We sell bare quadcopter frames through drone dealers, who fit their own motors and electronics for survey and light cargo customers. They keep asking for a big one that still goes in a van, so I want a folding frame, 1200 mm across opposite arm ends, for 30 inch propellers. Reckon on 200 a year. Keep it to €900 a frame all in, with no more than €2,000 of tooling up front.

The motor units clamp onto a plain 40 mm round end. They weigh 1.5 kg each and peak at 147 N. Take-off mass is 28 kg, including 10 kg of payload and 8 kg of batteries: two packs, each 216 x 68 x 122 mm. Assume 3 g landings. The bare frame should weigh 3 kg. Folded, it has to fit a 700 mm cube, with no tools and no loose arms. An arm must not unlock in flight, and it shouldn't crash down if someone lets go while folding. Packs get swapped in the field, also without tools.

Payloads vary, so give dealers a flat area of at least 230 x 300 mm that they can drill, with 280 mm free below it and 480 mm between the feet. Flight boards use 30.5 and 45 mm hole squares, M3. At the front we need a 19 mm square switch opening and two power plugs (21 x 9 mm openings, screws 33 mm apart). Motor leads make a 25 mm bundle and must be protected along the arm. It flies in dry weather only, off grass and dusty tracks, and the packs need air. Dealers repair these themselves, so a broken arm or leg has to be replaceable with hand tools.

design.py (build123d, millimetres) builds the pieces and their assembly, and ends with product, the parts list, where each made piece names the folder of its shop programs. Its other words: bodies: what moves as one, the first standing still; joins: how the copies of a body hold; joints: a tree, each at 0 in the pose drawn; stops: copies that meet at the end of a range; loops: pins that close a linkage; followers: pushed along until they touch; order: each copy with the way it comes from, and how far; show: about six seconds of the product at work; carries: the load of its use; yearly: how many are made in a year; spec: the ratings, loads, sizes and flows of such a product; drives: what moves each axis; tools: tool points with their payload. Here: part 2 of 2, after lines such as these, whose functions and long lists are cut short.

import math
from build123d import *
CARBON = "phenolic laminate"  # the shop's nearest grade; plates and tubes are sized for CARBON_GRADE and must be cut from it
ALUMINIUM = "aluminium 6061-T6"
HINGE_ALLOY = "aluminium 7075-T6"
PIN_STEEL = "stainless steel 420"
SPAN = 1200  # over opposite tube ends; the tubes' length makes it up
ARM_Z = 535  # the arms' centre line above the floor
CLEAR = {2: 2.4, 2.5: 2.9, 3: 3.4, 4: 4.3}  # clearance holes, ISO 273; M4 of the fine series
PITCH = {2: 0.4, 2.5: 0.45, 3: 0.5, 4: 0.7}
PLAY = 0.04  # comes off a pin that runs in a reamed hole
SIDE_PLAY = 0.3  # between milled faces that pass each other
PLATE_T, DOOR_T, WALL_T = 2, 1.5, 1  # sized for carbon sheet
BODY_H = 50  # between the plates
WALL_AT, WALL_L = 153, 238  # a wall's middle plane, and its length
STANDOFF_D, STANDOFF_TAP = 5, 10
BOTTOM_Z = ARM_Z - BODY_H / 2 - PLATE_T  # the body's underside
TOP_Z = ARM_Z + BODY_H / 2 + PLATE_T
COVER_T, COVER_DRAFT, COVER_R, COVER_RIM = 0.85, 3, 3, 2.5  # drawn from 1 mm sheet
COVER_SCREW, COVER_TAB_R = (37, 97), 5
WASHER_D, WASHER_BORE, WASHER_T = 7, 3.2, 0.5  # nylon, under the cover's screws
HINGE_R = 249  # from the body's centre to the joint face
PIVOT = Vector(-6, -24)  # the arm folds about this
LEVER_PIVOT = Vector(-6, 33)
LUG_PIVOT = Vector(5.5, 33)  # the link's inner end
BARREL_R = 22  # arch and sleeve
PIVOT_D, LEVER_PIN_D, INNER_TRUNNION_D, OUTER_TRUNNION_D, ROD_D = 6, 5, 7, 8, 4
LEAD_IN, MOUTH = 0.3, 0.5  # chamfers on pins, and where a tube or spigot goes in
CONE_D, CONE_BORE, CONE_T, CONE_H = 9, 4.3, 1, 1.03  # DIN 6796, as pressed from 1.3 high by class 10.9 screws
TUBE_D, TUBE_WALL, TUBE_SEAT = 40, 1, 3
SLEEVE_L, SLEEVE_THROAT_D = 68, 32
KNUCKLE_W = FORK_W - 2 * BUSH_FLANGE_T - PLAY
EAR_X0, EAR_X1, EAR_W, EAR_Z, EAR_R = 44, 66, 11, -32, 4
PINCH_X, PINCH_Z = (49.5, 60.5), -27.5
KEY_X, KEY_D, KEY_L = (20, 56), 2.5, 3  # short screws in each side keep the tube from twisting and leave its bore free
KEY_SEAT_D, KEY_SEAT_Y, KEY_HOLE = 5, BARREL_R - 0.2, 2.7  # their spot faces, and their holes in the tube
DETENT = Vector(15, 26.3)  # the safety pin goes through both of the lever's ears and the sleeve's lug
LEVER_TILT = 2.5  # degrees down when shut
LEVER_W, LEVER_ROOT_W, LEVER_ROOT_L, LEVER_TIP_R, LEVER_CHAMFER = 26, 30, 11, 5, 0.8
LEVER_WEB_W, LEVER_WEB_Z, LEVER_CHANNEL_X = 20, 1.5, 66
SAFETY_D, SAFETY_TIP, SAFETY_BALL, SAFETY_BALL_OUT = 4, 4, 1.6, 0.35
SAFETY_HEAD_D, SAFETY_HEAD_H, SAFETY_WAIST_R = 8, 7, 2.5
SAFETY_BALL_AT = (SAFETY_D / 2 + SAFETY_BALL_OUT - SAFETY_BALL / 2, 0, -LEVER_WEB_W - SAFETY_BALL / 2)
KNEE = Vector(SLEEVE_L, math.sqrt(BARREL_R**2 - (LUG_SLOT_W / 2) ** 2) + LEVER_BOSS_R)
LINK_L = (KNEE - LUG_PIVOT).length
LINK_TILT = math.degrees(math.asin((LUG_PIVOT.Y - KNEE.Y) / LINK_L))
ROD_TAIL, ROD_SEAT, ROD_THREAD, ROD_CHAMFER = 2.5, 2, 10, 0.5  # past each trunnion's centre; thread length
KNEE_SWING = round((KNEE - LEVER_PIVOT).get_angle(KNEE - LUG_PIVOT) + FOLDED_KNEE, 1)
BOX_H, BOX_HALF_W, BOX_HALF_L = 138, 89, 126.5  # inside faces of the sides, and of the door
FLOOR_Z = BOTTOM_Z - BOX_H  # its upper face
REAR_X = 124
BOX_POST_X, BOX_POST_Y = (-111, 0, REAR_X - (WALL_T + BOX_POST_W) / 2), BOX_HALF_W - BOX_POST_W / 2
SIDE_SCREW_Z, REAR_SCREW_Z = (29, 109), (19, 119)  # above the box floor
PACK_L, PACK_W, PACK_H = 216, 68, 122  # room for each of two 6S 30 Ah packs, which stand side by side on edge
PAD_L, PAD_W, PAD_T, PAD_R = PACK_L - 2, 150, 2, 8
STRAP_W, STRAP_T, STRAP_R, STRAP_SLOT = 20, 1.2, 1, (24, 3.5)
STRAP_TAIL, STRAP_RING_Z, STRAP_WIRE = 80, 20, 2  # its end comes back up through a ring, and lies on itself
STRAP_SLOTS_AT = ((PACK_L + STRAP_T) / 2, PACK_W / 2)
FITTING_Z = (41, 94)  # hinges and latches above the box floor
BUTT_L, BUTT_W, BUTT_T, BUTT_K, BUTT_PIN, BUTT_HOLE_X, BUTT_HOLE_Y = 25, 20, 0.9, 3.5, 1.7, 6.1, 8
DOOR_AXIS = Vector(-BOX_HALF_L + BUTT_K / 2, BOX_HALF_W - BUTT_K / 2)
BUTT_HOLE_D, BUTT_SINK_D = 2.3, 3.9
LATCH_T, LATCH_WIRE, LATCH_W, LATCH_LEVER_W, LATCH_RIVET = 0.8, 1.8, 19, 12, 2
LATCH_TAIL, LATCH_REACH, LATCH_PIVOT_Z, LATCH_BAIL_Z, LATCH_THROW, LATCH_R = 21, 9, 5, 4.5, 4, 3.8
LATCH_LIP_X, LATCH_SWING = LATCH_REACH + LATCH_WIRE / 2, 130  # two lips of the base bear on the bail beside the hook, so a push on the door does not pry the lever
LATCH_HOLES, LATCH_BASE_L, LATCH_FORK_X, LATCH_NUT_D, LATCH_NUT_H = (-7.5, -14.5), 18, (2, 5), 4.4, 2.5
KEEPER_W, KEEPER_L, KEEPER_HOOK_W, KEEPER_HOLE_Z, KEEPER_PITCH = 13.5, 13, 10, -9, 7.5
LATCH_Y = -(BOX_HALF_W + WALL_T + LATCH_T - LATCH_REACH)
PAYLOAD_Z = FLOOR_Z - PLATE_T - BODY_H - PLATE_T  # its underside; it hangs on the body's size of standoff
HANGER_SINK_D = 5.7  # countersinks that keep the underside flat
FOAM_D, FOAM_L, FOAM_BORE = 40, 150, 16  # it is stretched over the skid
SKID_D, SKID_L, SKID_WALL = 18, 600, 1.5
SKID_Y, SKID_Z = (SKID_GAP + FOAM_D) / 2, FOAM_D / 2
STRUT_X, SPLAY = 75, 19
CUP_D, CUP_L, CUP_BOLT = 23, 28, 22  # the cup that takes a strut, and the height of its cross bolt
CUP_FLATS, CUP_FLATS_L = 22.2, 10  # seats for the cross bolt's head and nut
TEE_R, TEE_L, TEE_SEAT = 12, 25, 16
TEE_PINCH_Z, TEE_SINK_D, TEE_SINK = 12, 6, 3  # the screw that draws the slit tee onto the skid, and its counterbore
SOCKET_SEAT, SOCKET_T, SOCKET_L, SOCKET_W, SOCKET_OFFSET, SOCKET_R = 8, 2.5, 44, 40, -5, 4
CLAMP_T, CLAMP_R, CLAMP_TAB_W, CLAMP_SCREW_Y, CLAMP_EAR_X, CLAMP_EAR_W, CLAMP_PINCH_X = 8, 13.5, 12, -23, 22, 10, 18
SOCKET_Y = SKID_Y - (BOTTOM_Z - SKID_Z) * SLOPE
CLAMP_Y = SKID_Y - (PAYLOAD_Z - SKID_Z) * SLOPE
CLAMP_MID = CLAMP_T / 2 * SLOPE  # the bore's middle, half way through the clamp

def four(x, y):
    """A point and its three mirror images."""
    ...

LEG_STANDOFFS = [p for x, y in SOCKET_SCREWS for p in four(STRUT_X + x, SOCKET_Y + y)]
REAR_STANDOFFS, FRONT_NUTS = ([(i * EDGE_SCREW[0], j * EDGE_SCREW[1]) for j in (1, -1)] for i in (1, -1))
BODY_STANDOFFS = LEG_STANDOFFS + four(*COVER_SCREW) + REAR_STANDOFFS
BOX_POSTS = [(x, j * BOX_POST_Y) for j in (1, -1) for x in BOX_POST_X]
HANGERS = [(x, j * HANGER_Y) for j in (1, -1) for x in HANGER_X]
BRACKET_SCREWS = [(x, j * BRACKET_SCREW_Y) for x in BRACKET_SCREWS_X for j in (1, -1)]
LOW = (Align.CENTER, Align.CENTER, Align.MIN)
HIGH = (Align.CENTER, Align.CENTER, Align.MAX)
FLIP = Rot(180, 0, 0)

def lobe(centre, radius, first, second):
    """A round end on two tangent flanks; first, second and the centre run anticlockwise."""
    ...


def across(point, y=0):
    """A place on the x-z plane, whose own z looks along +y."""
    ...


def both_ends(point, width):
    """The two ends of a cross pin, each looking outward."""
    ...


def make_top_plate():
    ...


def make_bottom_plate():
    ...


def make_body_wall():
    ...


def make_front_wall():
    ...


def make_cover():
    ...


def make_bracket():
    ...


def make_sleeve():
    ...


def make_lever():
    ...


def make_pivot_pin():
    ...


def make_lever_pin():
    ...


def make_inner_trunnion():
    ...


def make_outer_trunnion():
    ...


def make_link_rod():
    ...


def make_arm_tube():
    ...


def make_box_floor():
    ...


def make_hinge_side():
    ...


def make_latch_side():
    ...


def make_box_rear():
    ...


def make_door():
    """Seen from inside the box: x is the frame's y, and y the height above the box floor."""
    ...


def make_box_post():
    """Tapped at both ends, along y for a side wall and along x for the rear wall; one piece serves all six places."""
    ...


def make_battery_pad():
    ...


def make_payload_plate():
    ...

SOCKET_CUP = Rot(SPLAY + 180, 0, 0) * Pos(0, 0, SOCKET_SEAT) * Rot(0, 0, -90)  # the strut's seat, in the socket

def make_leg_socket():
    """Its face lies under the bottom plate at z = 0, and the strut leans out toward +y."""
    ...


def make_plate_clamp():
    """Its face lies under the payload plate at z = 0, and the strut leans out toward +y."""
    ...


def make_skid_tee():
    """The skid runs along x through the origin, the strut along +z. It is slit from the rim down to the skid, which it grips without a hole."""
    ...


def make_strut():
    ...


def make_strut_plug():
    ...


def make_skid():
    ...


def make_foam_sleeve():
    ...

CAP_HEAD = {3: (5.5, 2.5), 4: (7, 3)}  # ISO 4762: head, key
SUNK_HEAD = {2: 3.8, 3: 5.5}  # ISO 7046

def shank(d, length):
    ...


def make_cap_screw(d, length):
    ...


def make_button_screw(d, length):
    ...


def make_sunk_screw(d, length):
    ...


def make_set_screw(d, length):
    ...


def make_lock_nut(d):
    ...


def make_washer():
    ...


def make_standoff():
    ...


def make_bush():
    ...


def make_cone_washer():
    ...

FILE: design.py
def make_safety_pin():
    """Its head seats at z = 0; the sprung ball stands out just past the lever's far ear."""
    with BuildPart() as pin:
        Cylinder(SAFETY_HEAD_D / 2, SAFETY_HEAD_H, align=LOW)
        chamfer(pin.edges().filter_by(GeomType.CIRCLE), LEAD_IN)
        with Locations((0, 0, SAFETY_HEAD_H / 2)):  # a waist for the fingers
            Torus(SAFETY_D / 2 + SAFETY_WAIST_R, SAFETY_WAIST_R, mode=Mode.SUBTRACT)
        add(shank(SAFETY_D, LEVER_WEB_W + SAFETY_TIP))
        with Locations(Location(SAFETY_BALL_AT, (0, 90, 0))):  # room for the ball and its spring
            Cylinder(SAFETY_BALL / 2 + PLAY, SAFETY_D, mode=Mode.SUBTRACT)
    return pin.part


def make_safety_ball():
    with BuildPart() as ball:
        with Locations(SAFETY_BALL_AT):
            Sphere(SAFETY_BALL / 2)
    return ball.part


def make_battery_strap():
    """As it lies round a pack, with z = 0 on the box floor and its ring and tail toward the door."""
    low, high, front = -PLATE_T, PAD_T + PACK_H + STRAP_R, -PACK_L / 2 - STRAP_T
    with BuildPart() as strap:
        with BuildSketch(Plane.XZ):
            with Locations((0, (low + high) / 2)):
                RectangleRounded(PACK_L + 2 * STRAP_T, high - low + 2 * STRAP_T, STRAP_R + STRAP_T)
                RectangleRounded(PACK_L, high - low, STRAP_R, mode=Mode.SUBTRACT)
            with Locations((front, STRAP_RING_Z)):
                Rectangle(STRAP_T, STRAP_TAIL, align=(Align.MAX, Align.MIN))
        extrude(amount=STRAP_W / 2, both=True)
        with BuildSketch(Plane.YZ.offset(front + STRAP_T / 2)), Locations((0, STRAP_RING_Z - STRAP_WIRE)):
            RectangleRounded(STRAP_W + 2 * STRAP_WIRE, 4 * STRAP_WIRE, 1.5 * STRAP_WIRE)
            RectangleRounded(STRAP_W - STRAP_T, 2 * STRAP_WIRE, STRAP_WIRE / 2, mode=Mode.SUBTRACT)
        extrude(amount=-STRAP_WIRE)
    return strap.part


def make_hinge_leaf(side):
    """Open flat, its back on z = 0 and the pin along y; the leaf at -x has the pin and the outer knuckles."""
    pitch, inner = BUTT_L / 3, BUTT_K / 2 + 0.2
    with BuildPart() as leaf:
        with Locations((side * (BUTT_W / 2 + inner) / 2, 0, 0)):
            Box(BUTT_W / 2 - inner, BUTT_L, BUTT_T, align=LOW)
        for y, wide in [(0, pitch - 0.15)] if side > 0 else [(-pitch, pitch), (pitch, pitch)]:
            with Locations((side * inner / 2, y, 0)):
                Box(inner, wide, BUTT_T, align=LOW)
            with Locations(across((0, BUTT_K / 2), y)):
                Cylinder(BUTT_K / 2, wide)
        with Locations([(side * BUTT_HOLE_X, j * BUTT_HOLE_Y, BUTT_T) for j in (1, -1)]):
            CounterSinkHole(BUTT_HOLE_D / 2, BUTT_SINK_D / 2, counter_sink_angle=90)
        with Locations(across((0, BUTT_K / 2))):
            Cylinder(BUTT_PIN / 2 + 0.03 * (side > 0), BUTT_L, mode=Mode.SUBTRACT if side > 0 else Mode.ADD)
    return leaf.part


def make_latch_base():
    wide, ear = LATCH_LEVER_W - 2 * LATCH_T - 0.3, LATCH_R - LATCH_T - 0.3
    with BuildPart() as base:
        with BuildSketch(Plane.XZ):
            add(lobe(Vector(0, LATCH_PIVOT_Z), ear, (-ear, 0), (ear, 0)))
        extrude(amount=wide / 2, both=True)
        Box(3 * ear, wide - 2 * LATCH_T, 4 * LATCH_PIVOT_Z, mode=Mode.SUBTRACT)
        with Locations(((LATCH_LIP_X - LATCH_BASE_L) / 2, 0, 0)):
            Box(LATCH_BASE_L + LATCH_LIP_X, wide, LATCH_T, align=LOW)
        with Locations(((LATCH_LIP_X + LATCH_FORK_X[0]) / 2, 0, 0)):
            Box(LATCH_LIP_X - LATCH_FORK_X[0], LATCH_W, LATCH_T, align=LOW)
        with Locations((LATCH_LIP_X, 0, 0)):
            Box(LATCH_T, LATCH_W, LATCH_BAIL_Z - LATCH_WIRE / 2, align=LOW)
        with Locations((LATCH_FORK_X[1], 0, 0)):  # the nose is forked round the keeper's hook
            Box(LATCH_REACH, KEEPER_HOOK_W + 2 * SIDE_PLAY, 2 * LATCH_PIVOT_Z, align=(Align.MIN, Align.CENTER, Align.CENTER), mode=Mode.SUBTRACT)
        with Locations([(x, 0, 0) for x in LATCH_HOLES]):  # tapped collars
            Cylinder(LATCH_NUT_D / 2, LATCH_NUT_H, align=LOW)
            Cylinder(2.5 / 2, LATCH_NUT_H, align=LOW, mode=Mode.SUBTRACT)
        with Locations(across((0, LATCH_PIVOT_Z))):
            Cylinder(LATCH_RIVET / 2, LATCH_LEVER_W + 1.4)
        with Locations([across((0, LATCH_PIVOT_Z), j * (LATCH_LEVER_W / 2 + 0.4)) for j in (1, -1)]):
            Cylinder(0.8 * LATCH_RIVET, 0.6)
    return base.part


def make_latch_lever():
    top = LATCH_PIVOT_Z + LATCH_R
    with BuildPart() as lever:
        with BuildSketch(Plane.XZ):  # flanges, deep at the pivots
            Polygon((-LATCH_TAIL, top), (-LATCH_TAIL, top - 2 * LATCH_T), (0, LATCH_PIVOT_Z - LATCH_R), (0, top), align=None)
            with Locations((0, LATCH_PIVOT_Z)):
                Circle(LATCH_R)
        extrude(amount=LATCH_LEVER_W / 2, both=True)
        with Locations((0, 0, top - LATCH_T)):
            Box(3 * LATCH_TAIL, LATCH_LEVER_W - 2 * LATCH_T, top, align=HIGH, mode=Mode.SUBTRACT)
        with Locations((LATCH_R / 2, 0, top)):
            Box(2 * LATCH_R, LATCH_LEVER_W - 2 * LATCH_T, top, mode=Mode.SUBTRACT)
        with BuildSketch():  # the finger's end is round
            SlotOverall(2 * LATCH_TAIL, LATCH_LEVER_W)
        extrude(amount=top, mode=Mode.INTERSECT)
        for point, diameter in (((0, LATCH_PIVOT_Z), LATCH_RIVET), ((-LATCH_THROW, LATCH_BAIL_Z), LATCH_WIRE)):
            with Locations(across(point)):
                Cylinder(diameter / 2 + 0.05, LATCH_W, mode=Mode.SUBTRACT)
    return lever.part


def make_latch_bail():
    y, front, tip = (LATCH_W - LATCH_WIRE) / 2, LATCH_REACH + LATCH_WIRE / 2, LATCH_LEVER_W / 2 - LATCH_T
    corners = [(-LATCH_THROW, -tip), (-LATCH_THROW, -y), (front, -y), (front, y), (-LATCH_THROW, y), (-LATCH_THROW, tip)]
    with BuildPart() as bail:
        with BuildLine() as path:
            FilletPolyline(*[(u, v, LATCH_BAIL_Z) for u, v in corners], radius=LATCH_WIRE)
        with BuildSketch(Plane((*corners[0], LATCH_BAIL_Z), z_dir=(0, -1, 0))):
            Circle(LATCH_WIRE / 2)
        sweep(path=path.line)
    return bail.part


def make_keeper():
    """In the latch's frame: it lies on the box's side and curls over the bail."""
    back, curl = LATCH_REACH - LATCH_T, Vector(LATCH_REACH + LATCH_WIRE, LATCH_BAIL_Z)
    with BuildPart() as keeper:
        with BuildSketch(Plane.XZ):
            with Locations(curl):
                Circle(LATCH_WIRE + LATCH_T)
                Circle(LATCH_WIRE, mode=Mode.SUBTRACT)
            with Locations((curl.X + LATCH_T, curl.Y)):
                Rectangle(KEEPER_L, KEEPER_L, align=(Align.MAX, Align.MIN), mode=Mode.INTERSECT)
            with Locations((back, curl.Y)):
                Rectangle(LATCH_T, KEEPER_L, align=(Align.MIN, Align.MAX))
        extrude(amount=KEEPER_HOOK_W / 2, both=True)
        with BuildSketch(Plane.YZ.offset(back)):
            with Locations((0, -KEEPER_L / 2)):
                RectangleRounded(KEEPER_W, KEEPER_L, LATCH_WIRE)
        extrude(amount=LATCH_T)
        with Locations([Location((back, j * KEEPER_PITCH / 2, KEEPER_HOLE_Z), (0, 90, 0)) for j in (1, -1)]):
            Hole(CLEAR[2.5] / 2)
    return keeper.part


# ---- Places
def place(origin, z_dir, x_dir):
    return Plane(origin, x_dir=x_dir, z_dir=z_dir).location


def from_above(points, z):
    return [Pos(x, y, z) for x, y in points]


def from_below(points, z):
    return [Pos(x, y, z) * FLIP for x, y in points]


ALONG_X = Rot(0, 90, 0)
ARMS = [Rot(0, 0, 45 + 90 * k) * Pos(HINGE_R, 0, ARM_Z) for k in range(4)]
LEVER = Pos(LEVER_PIVOT.X, 0, LEVER_PIVOT.Y) * Rot(0, LEVER_TILT, 0)
LINK = Pos(LUG_PIVOT.X, 0, LUG_PIVOT.Y) * Rot(0, LINK_TILT, 0)
OUTER_TRUNNION = LINK * across((LINK_L, 0))
SAFETY_PIN = across(DETENT, LEVER_WEB_W / 2)
WALLS = [Rot(0, 0, 90 * k) * place((WALL_AT - WALL_T / 2, 0, ARM_Z - BODY_H / 2), (1, 0, 0), (0, 1, 0)) for k in (2, 3, 0, 1)]
SIDES = [Rot(0, 0, 0), Rot(0, 0, 180)]
LEGS = [side * Pos(i * STRUT_X, 0, 0) for side in SIDES for i in (1, -1)]
SOCKETS = [leg * Pos(0, SOCKET_Y, BOTTOM_Z) for leg in LEGS]
CLAMPS = [leg * Pos(0, CLAMP_Y, PAYLOAD_Z) for leg in LEGS]
FOOT = Pos(0, SKID_Y, SKID_Z) * Rot(SPLAY, 0, 0)  # on the skid's axis, z up the strut
TEES = [leg * FOOT for leg in LEGS]
CUPS = [socket * SOCKET_CUP for socket in SOCKETS] + [tee * Pos(0, 0, TEE_SEAT) for tee in TEES]
DOOR_LEAVES = [place((-BOX_HALF_L, DOOR_AXIS.Y, FLOOR_Z + z), (1, 0, 0), (0, -1, 0)) for z in FITTING_Z]
SIDE_LEAVES = [place((DOOR_AXIS.X, BOX_HALF_W, FLOOR_Z + z), (0, -1, 0), (-1, 0, 0)) for z in FITTING_Z]
HINGE_HOLES = [(leaf * Pos(i * BUTT_HOLE_X, j * BUTT_HOLE_Y, 0), sheet) for i, leaves, sheet in ((1, DOOR_LEAVES, DOOR_T), (-1, SIDE_LEAVES, WALL_T)) for leaf in leaves for j in (1, -1)]
WALL_SCREWS = [place((x, j * (BOX_HALF_W + WALL_T), FLOOR_Z + z), (0, j, 0), (1, 0, 0)) for j in (1, -1) for x in BOX_POST_X for z in SIDE_SCREW_Z]
WALL_SCREWS += [Pos(REAR_X + WALL_T / 2, j * BOX_POST_Y, FLOOR_Z + z) * ALONG_X for j in (1, -1) for z in REAR_SCREW_Z]
LATCHES = [place((-BOX_HALF_L - DOOR_T, LATCH_Y, FLOOR_Z + z), (-1, 0, 0), (0, -1, 0)) for z in FITTING_Z]
KEEPER_HOLES = [latch * Pos(LATCH_REACH, j * KEEPER_PITCH / 2, KEEPER_HOLE_Z) * ALONG_X for latch in LATCHES for j in (1, -1)]
PLATE_SCREWS = [(p.X, p.Y) for arm in ARMS for x, y in BRACKET_SCREWS for p in [(arm * Pos(x, y, 0)).position]]

if __name__ == "__main__":
    bracket, sleeve, lever, arm_tube = make_bracket(), make_sleeve(), make_lever(), make_arm_tube()
    pivot_pin, lever_pin, link_rod, bush, cone_washer = make_pivot_pin(), make_lever_pin(), make_link_rod(), make_bush(), make_cone_washer()
    inner_trunnion, outer_trunnion, safety_pin, safety_ball = make_inner_trunnion(), make_outer_trunnion(), make_safety_pin(), make_safety_ball()
    body_wall, standoff, box_post = make_body_wall(), make_standoff(), make_box_post()
    socket, clamp, tee, strut, skid, foam = make_leg_socket(), make_plate_clamp(), make_skid_tee(), make_strut(), make_skid(), make_foam_sleeve()
    plug, washer, strap = make_strut_plug(), make_washer(), make_battery_strap()
    side_leaf, door_leaf, keeper = make_hinge_leaf(-1), make_hinge_leaf(1), make_keeper()
    latch_base, latch_lever, latch_bail = make_latch_base(), make_latch_lever(), make_latch_bail()
    m4x8, m3x8, m3x10, m3x12, m3x20, m3x28 = (make_cap_screw(*size) for size in ((4, 8), (3, 8), (3, 10), (3, 12), (3, 20), (3, 28)))
    pivot_screw, edge_screw, lever_screw = (make_button_screw(*size) for size in ((4, 8), (3, 8), (3, 6)))
    wall_screw, latch_screw, key_screw = (make_button_screw(*size) for size in ((2.5, 6), (2.5, 4), (KEY_D, KEY_L)))
    set_screw, hinge_screw, hanger_screw = make_set_screw(3, 8), make_sunk_screw(2, 6), make_sunk_screw(3, 8)
    lock_nut, hinge_nut, keeper_nut = make_lock_nut(3), make_lock_nut(2), make_lock_nut(2.5)
    assembly = Compound(children=[
        Pos(0, 0, BOTTOM_Z) * make_bottom_plate(),  # Bottom plate-1
        Pos(0, 0, TOP_Z - PLATE_T) * make_top_plate(),  # Top plate-1
        WALLS[0] * make_front_wall(),  # Front wall-1
        *[wall * body_wall for wall in WALLS[1:]],  # Body wall
        Pos(0, 0, TOP_Z) * make_cover(),  # Cover-1
        *[at * standoff for at in from_above(BODY_STANDOFFS, ARM_Z)],  # Standoff
        *[at * m4x8 for at in from_below(PLATE_SCREWS, BOTTOM_Z) + from_above(PLATE_SCREWS, TOP_Z)],  # Bracket screw
        *[at * m3x12 for at in from_below(LEG_STANDOFFS, BOTTOM_Z - SOCKET_T)],  # Socket screw
        *[at * m3x8 for at in from_below(four(*COVER_SCREW) + REAR_STANDOFFS, BOTTOM_Z)],  # Plate screw
        *[at * m3x8 for at in from_above(LEG_STANDOFFS, TOP_Z) + from_above(four(*COVER_SCREW), TOP_Z + COVER_T + WASHER_T)],  # Plate screw
        *[at * washer for at in from_above(four(*COVER_SCREW), TOP_Z + COVER_T)],  # Cover washer
        *[at * edge_screw for at in from_above(FRONT_NUTS + REAR_STANDOFFS, TOP_Z)],  # Edge screw
        *[arm * bracket for arm in ARMS],  # Bracket
        *[arm * sleeve for arm in ARMS],  # Sleeve
        *[arm * Pos(TUBE_SEAT, 0, 0) * ALONG_X * arm_tube for arm in ARMS],  # Arm tube
        *[arm * end * key_screw for arm in ARMS for x in KEY_X for end in both_ends((x, 0), 2 * KEY_SEAT_Y)],  # Key screw
        *[arm * across((x, PINCH_Z), EAR_W / 2) * m3x10 for arm in ARMS for x in PINCH_X],  # Pinch screw
        *[arm * end * bush for arm in ARMS for end in both_ends(PIVOT, KNUCKLE_W)],  # Bush
        *[arm * across(PIVOT) * pivot_pin for arm in ARMS],  # Pivot pin
        *[arm * end * cone_washer for arm in ARMS for end in both_ends(PIVOT, 2 * BARREL_R)],  # Pivot washer
        *[arm * end * pivot_screw for arm in ARMS for end in both_ends(PIVOT, 2 * (BARREL_R + CONE_H))],  # Pivot screw
        *[arm * LEVER * lever for arm in ARMS],  # Lever
        *[arm * across(LEVER_PIVOT) * lever_pin for arm in ARMS],  # Lever pin
        *[arm * end * lever_screw for arm in ARMS for end in both_ends(LEVER_PIVOT, LEVER_ROOT_W)],  # Lever screw
        *[arm * LINK * across((0, 0)) * inner_trunnion for arm in ARMS],  # Inner trunnion
        *[arm * OUTER_TRUNNION * outer_trunnion for arm in ARMS],  # Outer trunnion
        *[arm * LINK * Pos(-ROD_TAIL, 0, 0) * ALONG_X * link_rod for arm in ARMS],  # Link rod
        *[arm * OUTER_TRUNNION * Pos(0, 0, ROD_D / 2 + 8) * set_screw for arm in ARMS],  # Set screw
        *[arm * SAFETY_PIN * safety_pin for arm in ARMS],  # Safety pin
        *[arm * SAFETY_PIN * safety_ball for arm in ARMS],  # Safety pin ball
        Pos(0, 0, FLOOR_Z - PLATE_T) * make_box_floor(),  # Box floor-1
        place((0, BOX_HALF_W + WALL_T, FLOOR_Z), (0, -1, 0), (1, 0, 0)) * make_hinge_side(),  # Hinge side-1
        place((0, -BOX_HALF_W, FLOOR_Z), (0, -1, 0), (1, 0, 0)) * make_latch_side(),  # Latch side-1
        place((REAR_X - WALL_T / 2, 0, FLOOR_Z), (1, 0, 0), (0, 1, 0)) * make_box_rear(),  # Box rear-1
        place((-BOX_HALF_L - DOOR_T, 0, FLOOR_Z), (1, 0, 0), (0, 1, 0)) * make_door(),  # Door-1
        Pos(0, 0, FLOOR_Z) * make_battery_pad(),  # Battery pad-1
        *[Pos(0, j * STRAP_SLOTS_AT[1], FLOOR_Z) * strap for j in (1, -1)],  # Battery strap
        *[at * box_post for at in from_above(BOX_POSTS, FLOOR_Z)],  # Box post
        *[at * m3x8 for at in from_above(BOX_POSTS, BOTTOM_Z + PLATE_T) + from_below(BOX_POSTS, FLOOR_Z - PLATE_T)],  # Plate screw
        *[at * wall_screw for at in WALL_SCREWS],  # Wall screw
        *[leaf * side_leaf for leaf in SIDE_LEAVES],  # Side leaf
        *[leaf * door_leaf for leaf in DOOR_LEAVES],  # Door leaf
        *[hole * Pos(0, 0, BUTT_T - (BUTT_SINK_D - SUNK_HEAD[2]) / 2) * hinge_screw for hole, _ in HINGE_HOLES],  # Hinge screw
        *[hole * Pos(0, 0, -sheet) * FLIP * hinge_nut for hole, sheet in HINGE_HOLES],  # Hinge nut
        *[latch * latch_base for latch in LATCHES],  # Latch base
        *[latch * latch_lever for latch in LATCHES],  # Latch lever
        *[latch * latch_bail for latch in LATCHES],  # Latch bail
        *[latch * Pos(x, 0, -DOOR_T) * FLIP * latch_screw for latch in LATCHES for x in LATCH_HOLES],  # Latch screw
        *[latch * keeper for latch in LATCHES],  # Keeper
        *[hole * wall_screw for hole in KEEPER_HOLES],  # Keeper screw
        *[hole * Pos(0, 0, -LATCH_T - WALL_T) * FLIP * keeper_nut for hole in KEEPER_HOLES],  # Keeper nut
        Pos(0, 0, PAYLOAD_Z) * make_payload_plate(),  # Payload plate-1
        *[at * standoff for at in from_above(HANGERS, PAYLOAD_Z + PLATE_T + BODY_H / 2)],  # Standoff
        *[at * m3x8 for at in from_above(HANGERS, FLOOR_Z)],  # Plate screw
        *[at * hanger_screw for at in from_below(HANGERS, PAYLOAD_Z + (HANGER_SINK_D - SUNK_HEAD[3]) / 2)],  # Hanger screw
        *[at * clamp for at in CLAMPS],  # Plate clamp
        *[at * Pos(0, CLAMP_SCREW_Y, PLATE_T) * m3x8 for at in CLAMPS],  # Plate screw
        *[at * across((CLAMP_PINCH_X, -CLAMP_T / 2), CLAMP_MID + CLAMP_EAR_W / 2) * m3x10 for at in CLAMPS],  # Pinch screw
        *[at * socket for at in SOCKETS],  # Leg socket
        *[at * Pos(0, 0, TEE_SEAT) * strut for at in TEES],  # Strut
        *[at * tee for at in TEES],  # Skid tee
        *[cup * Pos(0, 0, CUP_BOLT) * plug for cup in CUPS],  # Strut plug
        *[cup * across((0, CUP_BOLT), CUP_FLATS / 2) * m3x28 for cup in CUPS],  # Cross bolt
        *[cup * across((0, CUP_BOLT), -CUP_FLATS / 2) * FLIP * lock_nut for cup in CUPS],  # Lock nut
        *[at * lock_nut for at in from_below(FRONT_NUTS, TOP_Z - PLATE_T)],  # Lock nut
        *[side * FOOT * place((-SKID_L / 2, 0, 0), (1, 0, 0), (0, 1, 0)) * skid for side in SIDES],  # Skid
        *[at * across((0, TEE_PINCH_Z), TEE_R - TEE_SINK) * m3x20 for at in TEES],  # Skid screw
        *[side * FOOT * Pos(x, 0, 0) * ALONG_X * foam for side in SIDES for x in (SKID_L / 2 - FOAM_L, -SKID_L / 2)],  # Foam sleeve
    ])


# ---- The product
def made(name, material, finish):
    return {name: {"folder": name.lower().replace(" ", "_"), "material": material, "finish": finish}}


def bought(name, what, finish="blackened steel", **more):
    return {name: {"bought": what, "finish": finish, **more}}


def thread(d, start, end, male=False):
    return {"male": male, "d": d, "pitch": PITCH[d], "from": list(start), "to": list(end)}


def copies(name, first, last=None):
    return [f"{name}-{n}" for n in range(first, (last or first) + 1)]


def share(name, k, each=1):
    """The copies that belong to the k-th arm, leg or latch."""
    return copies(name, k * each + 1, (k + 1) * each)


def spot(at, *point):
    return [round(v, 4) for v in (at * Pos(*point)).position]


def way(at, *direction):
    return [round(v, 6) for v in (at * Pos(*direction)).position - at.position]


def put(names, direction=None, travel=40):
    return {"put": names, "from": list(direction), "travel": travel} if direction else {"put": names}


UP, DOWN = (0, 0, 1), (0, 0, -1)
CARBON_LOOK, ANODISED, BRIGHT = "#26282b plastic", "#141416 anodised aluminium", "stainless steel"
BUTT_NAME = "butt hinge 25 x 20 x 0.9, steel, 2 screws a leaf, 1.5 kg a pair"
SAFETY_NAME = "detent pin 4 x 20 with sprung ball and button head, stainless, 10 N to pull, 7 kN double shear"
LATCH_NAME = "toggle latch 32 x 19, sprung wire bail, tapped base, stainless, 200 N"

pieces = {}
for name in ("Top plate", "Bottom plate", "Front wall", "Body wall", "Arm tube", "Box floor", "Hinge side", "Latch side", "Box rear", "Door", "Payload plate", "Strut", "Skid"):
    pieces |= made(name, CARBON, CARBON_LOOK)
for name in ("Bracket", "Sleeve", "Lever"):
    pieces |= made(name, HINGE_ALLOY, ANODISED)
for name in ("Leg socket", "Plate clamp", "Skid tee", "Box post"):
    pieces |= made(name, ALUMINIUM, ANODISED)
for name in ("Pivot pin", "Lever pin"):
    pieces |= made(name, PIN_STEEL, BRIGHT)
for name in ("Inner trunnion", "Outer trunnion", "Link rod"):
    pieces |= made(name, PIN_STEEL, "blackened steel")
for name in ("Cover", "Strut plug"):
    pieces |= made(name, "ABS", "#1c1d20 plastic")
for name in ("Foam sleeve", "Battery pad"):
    pieces |= made(name, "foam", "black foam")
# Each screw without a lock nut is set with medium threadlocker. It would craze the cover, whose
# four screws have nylon washers instead. The threadlocker is no piece and no join here
for name, what in {
    "Bracket screw": "ISO4762 M4x8", "Socket screw": "ISO4762 M3x12", "Plate screw": "ISO4762 M3x8", "Edge screw": "ISO7380 M3x8",
    "Pinch screw": "ISO4762 M3x10", "Pivot screw": "ISO7380 M4x8", "Lever screw": "ISO7380 M3x6", "Set screw": "ISO4026 M3x8",
    "Key screw": "ISO7380 M2.5x3", "Hinge nut": "ISO10511 M2", "Latch screw": "ISO7380 M2.5x4", "Keeper screw": "ISO7380 M2.5x6",
    "Keeper nut": "ISO10511 M2.5", "Cross bolt": "ISO4762 M3x28", "Lock nut": "ISO10511 M3", "Skid screw": "ISO4762 M3x20",
    "Wall screw": "ISO7380 M2.5x6",
}.items():
    pieces |= bought(name, what)
pieces |= bought("Cover washer", "NYLON M3", "black plastic")
pieces |= bought("Hinge screw", "countersunk screw ISO 7046 M2 x 6, cross recess", material="mild steel", grams=0.16,
                 threads=[thread(2, (0, 0, (2 - SUNK_HEAD[2]) / 2), (0, 0, -6), male=True)])
pieces |= bought("Hanger screw", "countersunk screw ISO 7046 M3 x 8, cross recess", material="mild steel", grams=0.48,
                 threads=[thread(3, (0, 0, (3 - SUNK_HEAD[3]) / 2), (0, 0, -8), male=True)])
pieces |= bought("Standoff", "aluminium round spacer M3 x 50, tapped at both ends, outside 5", ANODISED, material="aluminium", grams=2.2,
                 threads=[thread(3, (0, 0, j * BODY_H / 2), (0, 0, j * (BODY_H / 2 - STANDOFF_TAP))) for j in (1, -1)])
pieces |= bought("Bush", "flanged plain bush 6 x 8 x 8, flange 12 x 1, solid bronze", "bronze", material="phosphor bronze", grams=2)
pieces |= bought("Pivot washer", "conical spring washer DIN 6796 M4, 9 x 4.3 x 1, 4400 N", material="spring steel", grams=0.38)
pieces |= bought("Safety pin", SAFETY_NAME, material="stainless steel 304", grams=4)
pieces |= bought("Safety pin ball", SAFETY_NAME, BRIGHT, material="stainless steel 420", grams=0.017)
pieces |= bought("Battery strap", "hook-and-loop battery strap 20 x 800 with steel ring, 500 N", "black fabric", material="fabric", grams=12)
pieces |= bought("Side leaf", BUTT_NAME, "zinc steel", material="zinc steel", grams=2.7)
pieces |= bought("Door leaf", BUTT_NAME, "zinc steel", material="zinc steel", grams=2)
pieces |= bought("Latch base", LATCH_NAME, BRIGHT, material=BRIGHT, grams=2.3, threads=[thread(2.5, (x, 0, 0), (x, 0, LATCH_NUT_H)) for x in LATCH_HOLES])
pieces |= bought("Latch lever", LATCH_NAME, BRIGHT, material=BRIGHT, grams=2.7)
pieces |= bought("Latch bail", LATCH_NAME, BRIGHT, material=BRIGHT, grams=1)
pieces |= bought("Keeper", "corner catch plate for toggle latch 32, stainless, 250 N", BRIGHT, material=BRIGHT, grams=1.7)
pieces["Link rod"]["threads"] = [thread(4, (0, 0, 0), (0, 0, ROD_THREAD), male=True)]
pieces["Inner trunnion"]["threads"] = [thread(4, (-INNER_TRUNNION_D / 2, 0, 0), (INNER_TRUNNION_D / 2, 0, 0))]

bodies, joins, joints, loops, stops, followers, order = {"frame": ["Bottom plate-1"]}, [], [], [], [], [], []
PIN_DRAW = LEVER_WEB_W + 2 * SAFETY_TIP

for k, arm in enumerate(ARMS):
    n, hinge_axis = k + 1, way(arm, 0, 1, 0)
    out, left, right = way(arm, 1, 0, 0), hinge_axis, way(arm, 0, -1, 0)
    bushes, pivot_screws, lever_screws = share("Bush", k, 2), share("Pivot screw", k, 2), share("Lever screw", k, 2)
    keys, washers = share("Key screw", k, 4), share("Pivot washer", k, 2)
    bodies[f"arm {n}"] = [f"Sleeve-{n}", f"Arm tube-{n}", *keys, *bushes, *share("Pinch screw", k, 2)]
    bodies[f"lever {n}"] = [f"Lever-{n}", f"Lever pin-{n}", *lever_screws]
    bodies[f"link {n}"] = [f"Link rod-{n}", f"Inner trunnion-{n}", f"Outer trunnion-{n}", f"Set screw-{n}"]
    bodies[f"pin {n}"], bodies[f"ball {n}"] = [f"Safety pin-{n}"], [f"Safety pin ball-{n}"]
    joins += [[name, f"Sleeve-{n}", "press"] for name in bushes] + [[f"Arm tube-{n}", f"Sleeve-{n}", "clamp"]]
    # Arm, lever and link are one four-bar with one freedom. A hand moves the lever (up 48 degrees and back) and the
    # arm (87 degrees down); the link's angle rises all the way, so it carries the range and the stops. The open arm is
    # held by the lever lying past dead centre, and the safety pin locks the lever to the sleeve until it is pulled out.
    joints += [
        {"name": f"fold {n}", "type": "hinge", "on": "frame", "moves": f"arm {n}", "at": spot(arm, PIVOT.X, 0, PIVOT.Y), "axis": hinge_axis, "holds_by": [bushes[0], f"Bracket-{n}"]},
        {"name": f"lever {n}", "type": "hinge", "on": "frame", "moves": f"lever {n}", "at": spot(arm, LEVER_PIVOT.X, 0, LEVER_PIVOT.Y), "axis": right},
        {"name": f"link {n}", "type": "hinge", "on": f"lever {n}", "moves": f"link {n}", "at": spot(arm, KNEE.X, 0, KNEE.Y), "axis": right, "range": [0, KNEE_SWING], "holds_by": [f"Safety pin-{n}", f"Lever-{n}"],
         "after": {f"ball {n}": SAFETY_BALL_OUT, f"pin {n}": PIN_DRAW}},
        {"name": f"pin {n}", "type": "slide", "on": f"lever {n}", "moves": f"pin {n}", "at": spot(arm * SAFETY_PIN, 0, 0, 0), "axis": hinge_axis, "range": [0, PIN_DRAW], "comes_out": True, "after": {f"ball {n}": SAFETY_BALL_OUT}},
        {"name": f"ball {n}", "type": "slide", "on": f"pin {n}", "moves": f"ball {n}", "at": spot(arm * SAFETY_PIN, *SAFETY_BALL_AT), "axis": way(arm, -1, 0, 0), "range": [0, SAFETY_BALL_OUT]},
    ]
    loops.append({"between": [f"link {n}", f"arm {n}"], "at": spot(arm, LUG_PIVOT.X, 0, LUG_PIVOT.Y), "axis": hinge_axis})
    stops += [{"joint": f"link {n}", "at": 0, "between": [f"Lever-{n}", f"Sleeve-{n}"]}, {"joint": f"link {n}", "at": KNEE_SWING, "between": [f"Sleeve-{n}", f"Bracket-{n}"]}]
    along_link = way(arm * LINK, 1, 0, 0)
    order.append({"group": f"arm unit {n}", "steps": [
        {"group": f"sleeve {n}", "steps": [
            put([f"Sleeve-{n}"]), put(bushes[:1], left), put(bushes[1:], right),
            put([f"Arm tube-{n}"], out, SLEEVE_L), put(keys[::2], left), put(keys[1::2], right), put(share("Pinch screw", k, 2), left),
            put([f"Inner trunnion-{n}"], left), put([f"Link rod-{n}"], along_link)]},
        {"group": f"handle {n}", "steps": [put([f"Lever-{n}"]), put([f"Outer trunnion-{n}"], left)]},
        put([f"Bracket-{n}"]), put([f"@sleeve {n}"], out), put([f"Pivot pin-{n}"], left, 50),
        put(washers[:1], left), put(pivot_screws[:1], left), put(washers[1:], right), put(pivot_screws[1:], right),
        {"put": [f"@handle {n}"], "path": [[8 * v for v in along_link], [0, 0, 40]]},
        put([f"Lever pin-{n}"], left), put(lever_screws[:1], left), put(lever_screws[1:], right), put([f"Set screw-{n}"], left),
        put([f"Safety pin-{n}", f"Safety pin ball-{n}"], left)]})

bodies["door"] = ["Door-1", *copies("Door leaf", 1, 2), *copies("Hinge screw", 1, 4), *copies("Hinge nut", 1, 4), *copies("Latch base", 1, 2), *copies("Latch screw", 1, 4)]
DOOR_STOP = len(BRACKET_SCREWS) + 2  # the screw in the lug's path: a middle one under the second arm
TO_STOP = Vector(PLATE_SCREWS[DOOR_STOP]) - DOOR_AXIS
DOOR_SWING = round(270 - math.degrees(math.atan2(TO_STOP.Y, TO_STOP.X) + math.asin((BUTT_K / 2 + DOOR_T + CAP_HEAD[4][0] / 2) / TO_STOP.length)), 1)
LATCHES_OPEN = {f"latch {n}": LATCH_SWING for n in (1, 2)}
joints.append({"name": "door", "type": "hinge", "on": "frame", "moves": "door", "at": [DOOR_AXIS.X, DOOR_AXIS.Y, FLOOR_Z + FITTING_Z[0]], "axis": list(DOWN), "range": [0, DOOR_SWING], "after": LATCHES_OPEN})
stops += [{"joint": "door", "at": 0, "between": ["Door-1", "Latch side-1"]}, {"joint": "door", "at": DOOR_SWING, "between": ["Door-1", f"Bracket screw-{DOOR_STOP + 1}"]}]
for n, latch in enumerate(LATCHES, 1):
    bodies[f"latch {n}"], bodies[f"bail {n}"] = [f"Latch lever-{n}"], [f"Latch bail-{n}"]
    joints += [
        {"name": f"latch {n}", "type": "hinge", "on": "door", "moves": f"latch {n}", "at": spot(latch, 0, 0, LATCH_PIVOT_Z), "axis": list(UP), "range": [0, LATCH_SWING]},
        {"name": f"bail {n}", "type": "hinge", "on": f"latch {n}", "moves": f"bail {n}", "at": spot(latch, -LATCH_THROW, 0, LATCH_BAIL_Z), "axis": list(DOWN), "range": [0, LATCH_SWING]},
    ]
    followers.append({"joint": f"bail {n}", "between": [f"Latch bail-{n}", f"Latch base-{n}"], "toward": -1})

joins += [["Battery pad-1", "Box floor-1", "glue"], *([strap, "Box floor-1", "tie"] for strap in copies("Battery strap", 1, 2))]
for k in range(4):
    joins += [[f"Strut-{k + 1}", f"{name}-{k + 1}", "clamp"] for name in ("Leg socket", "Plate clamp", "Skid tee")]
    joins += [[f"Strut plug-{k + first}", f"Strut-{k + 1}", "glue"] for first in (1, 5)]  # epoxy, with a pin through both holes until it sets
    joins.append([f"Skid-{k // 2 + 1}", f"Skid tee-{k + 1}", "clamp"])
    joins.append([f"Foam sleeve-{k + 1}", f"Skid-{k // 2 + 1}", "press"])  # it grips by its own stretch

order += [
    put(["Bottom plate-1"]), put(copies("Standoff", 1, 22), UP), put(copies("Leg socket", 1, 4), DOWN),
    put(copies("Socket screw", 1, 16), DOWN), put(copies("Plate screw", 1, 6), DOWN),
    put([f"@arm unit {n}" for n in range(1, 5)], UP, 80), put(copies("Bracket screw", 1, 24), DOWN),
    {"group": "box", "steps": [
        {"group": "hinge wall", "steps": [
            put(["Hinge side-1"]), put(copies("Side leaf", 1, 2) + copies("Door leaf", 1, 2), (0, -1, 0)),
            put(copies("Hinge screw", 5, 8), (0, -1, 0)), put(copies("Hinge nut", 5, 8), (0, 1, 0)),
            put(["Door-1"], (-1, 0, 0)), put(copies("Hinge screw", 1, 4), (1, 0, 0)), put(copies("Hinge nut", 1, 4), (-1, 0, 0)),
            put(copies("Box post", 1, 3), (0, -1, 0)), put(copies("Wall screw", 1, 6), (0, 1, 0))]},
        {"group": "latch wall", "steps": [put(["Latch side-1"]), put(copies("Box post", 4, 6), (0, 1, 0)), put(copies("Wall screw", 7, 12), (0, -1, 0))]},
        put(["Box floor-1"]), put(["Battery pad-1"], UP), put(copies("Standoff", 23, 28), DOWN), put(copies("Plate screw", 39, 44), UP),
        put(["@latch wall"], UP), put(copies("Plate screw", 36, 38), DOWN), put(["@hinge wall"], UP, 150), put(copies("Plate screw", 33, 35), DOWN),
        put(copies("Keeper", 1, 2), (0, -1, 0)), put(copies("Keeper screw", 1, 4), (0, -1, 0)), put(copies("Keeper nut", 1, 4), (0, 1, 0)),
        *[{"put": [f"Latch {part}-{n}" for part in ("base", "lever", "bail")], "path": [[0, -2.8, 0], [-40, 0, 0]]} for n in (1, 2)],
        put(copies("Latch screw", 1, 4), (1, 0, 0)),
        put(["Box rear-1"], UP, 150), put(copies("Wall screw", 13, 16), (1, 0, 0)), {"put": copies("Battery strap", 1, 2), "in_place": "threaded"}]},
    put(["@box"], DOWN, 150), put(copies("Plate screw", 27, 32), UP),
    {"group": "deck", "steps": [put(["Top plate-1"]), put(copies("Edge screw", 1, 2), UP), put(copies("Lock nut", 9, 10), DOWN)]},
    put(["Front wall-1", *copies("Body wall", 1, 3)], UP, 60), put(["@deck"], UP), put(copies("Bracket screw", 25, 48), UP),
    put(copies("Plate screw", 7, 22) + copies("Edge screw", 3, 4), UP), put(["Cover-1"], UP),
    put(copies("Cover washer", 1, 4), UP), put(copies("Plate screw", 23, 26), UP),
    {"group": "tray", "steps": [put(["Payload plate-1"]), put(copies("Plate clamp", 1, 4), DOWN), put(copies("Plate screw", 45, 48), UP)]},
    put(["@tray"], DOWN), put(copies("Hanger screw", 1, 6), DOWN),
]
for s, side in enumerate(SIDES):
    foot, legs = side * FOOT, (2 * s, 2 * s + 1)
    for k in legs:
        order += [
            {"group": f"strut {k + 1}", "steps": [put(share("Strut", k)), put(share("Strut plug", k), way(foot, 0, 0, 1)), put(share("Strut plug", 4 + k), way(foot, 0, 0, -1))]},
            put([f"@strut {k + 1}"], way(foot, 0, 0, -1), 220)]
        order += [put(share("Cross bolt", k), way(CUPS[k], 0, 1, 0)), put(share("Lock nut", k), way(CUPS[k], 0, -1, 0)), put(share("Pinch screw", 8 + k), way(side, 0, 1, 0))]
    order += [
        {"group": f"skid {s + 1}", "steps": [
            put(share("Skid", s)), *[put(share("Skid tee", k), way(side, i, 0, 0), 250) for k, i in zip(legs, (1, -1))],
            *[put(share("Foam sleeve", k), way(side, i, 0, 0), 160) for k, i in zip(legs, (1, -1))]]},
        put([f"@skid {s + 1}"], way(foot, 0, 0, -1)), put(share("Skid screw", s, 2), way(foot, 0, 1, 0)),
        put(share("Cross bolt", 2 + s, 2), way(foot, 0, 1, 0)), put(share("Lock nut", 2 + s, 2), way(foot, 0, -1, 0))]

FOLDED, SPREAD = ({f"link {n}": angle for n in range(1, 5)} for angle in (KNEE_SWING, 0))
PINS_OUT, BALLS_IN = ({f"{name} {n}": travel for n in range(1, 5)} for name, travel in (("pin", PIN_DRAW), ("ball", SAFETY_BALL_OUT)))
BATTERY_KG, PAYLOAD_KG, PEAK_THRUST = 8, 10, 147
TAKE_OFF_KG, LANDING_G = 28, 3

# The frame is sold bare: its buyer adds motors, controller, battery and leads, which run from the box
# through the bottom plate's slots, the brackets' throats and the tubes. Every axis is worked by hand.
product = {
    "name": "Folding carbon quadcopter frame, 1200 mm",
    "yearly": 200,
    "drives": [],
    "pieces": pieces, "bodies": bodies, "joins": joins, "joints": joints, "loops": loops, "stops": stops, "followers": followers, "order": order,
    "tools": [{"on": "Payload plate-1", "at": [0, 0, PAYLOAD_Z], "payload_kg": PAYLOAD_KG}],  # a fixed carrier, which no axis moves
    "carries": [{"on": ["Battery pad-1"], "newtons": 10 * BATTERY_KG}, {"on": ["Payload plate-1"], "newtons": 10 * PAYLOAD_KG}],
    "spec": {
        "grams": 3000,
        "loads": [  # the arms are alike, and so are the four feet
            {"on": "Arm tube-1", "newtons": PEAK_THRUST, "way": list(UP), "at": spot(ARMS[0], SPAN / 2 - HINGE_R - TUBE_D, 0, 0)},
            {"on": "Skid-1", "newtons": 10 * TAKE_OFF_KG * LANDING_G / 4, "way": list(UP), "at": [(SKID_L - FOAM_L) / 2, SKID_Y, SKID_Z]},
        ],
    },
    "show": [
        {"move": BALLS_IN, "seconds": 0.1},
        {"move": PINS_OUT, "seconds": 0.3},
        {"move": FOLDED, "seconds": 1.5},
        {"move": SPREAD, "seconds": 1.5},
        {"move": dict.fromkeys(PINS_OUT, 0), "seconds": 0.3},
        {"move": dict.fromkeys(BALLS_IN, 0), "seconds": 0.1},
        {"move": LATCHES_OPEN, "seconds": 0.4},
        {"move": {"door": 110}, "seconds": 0.9},
        {"move": {"door": 0}, "seconds": 0.9},
        {"move": dict.fromkeys(LATCHES_OPEN, 0), "seconds": 0.4},
    ],
}
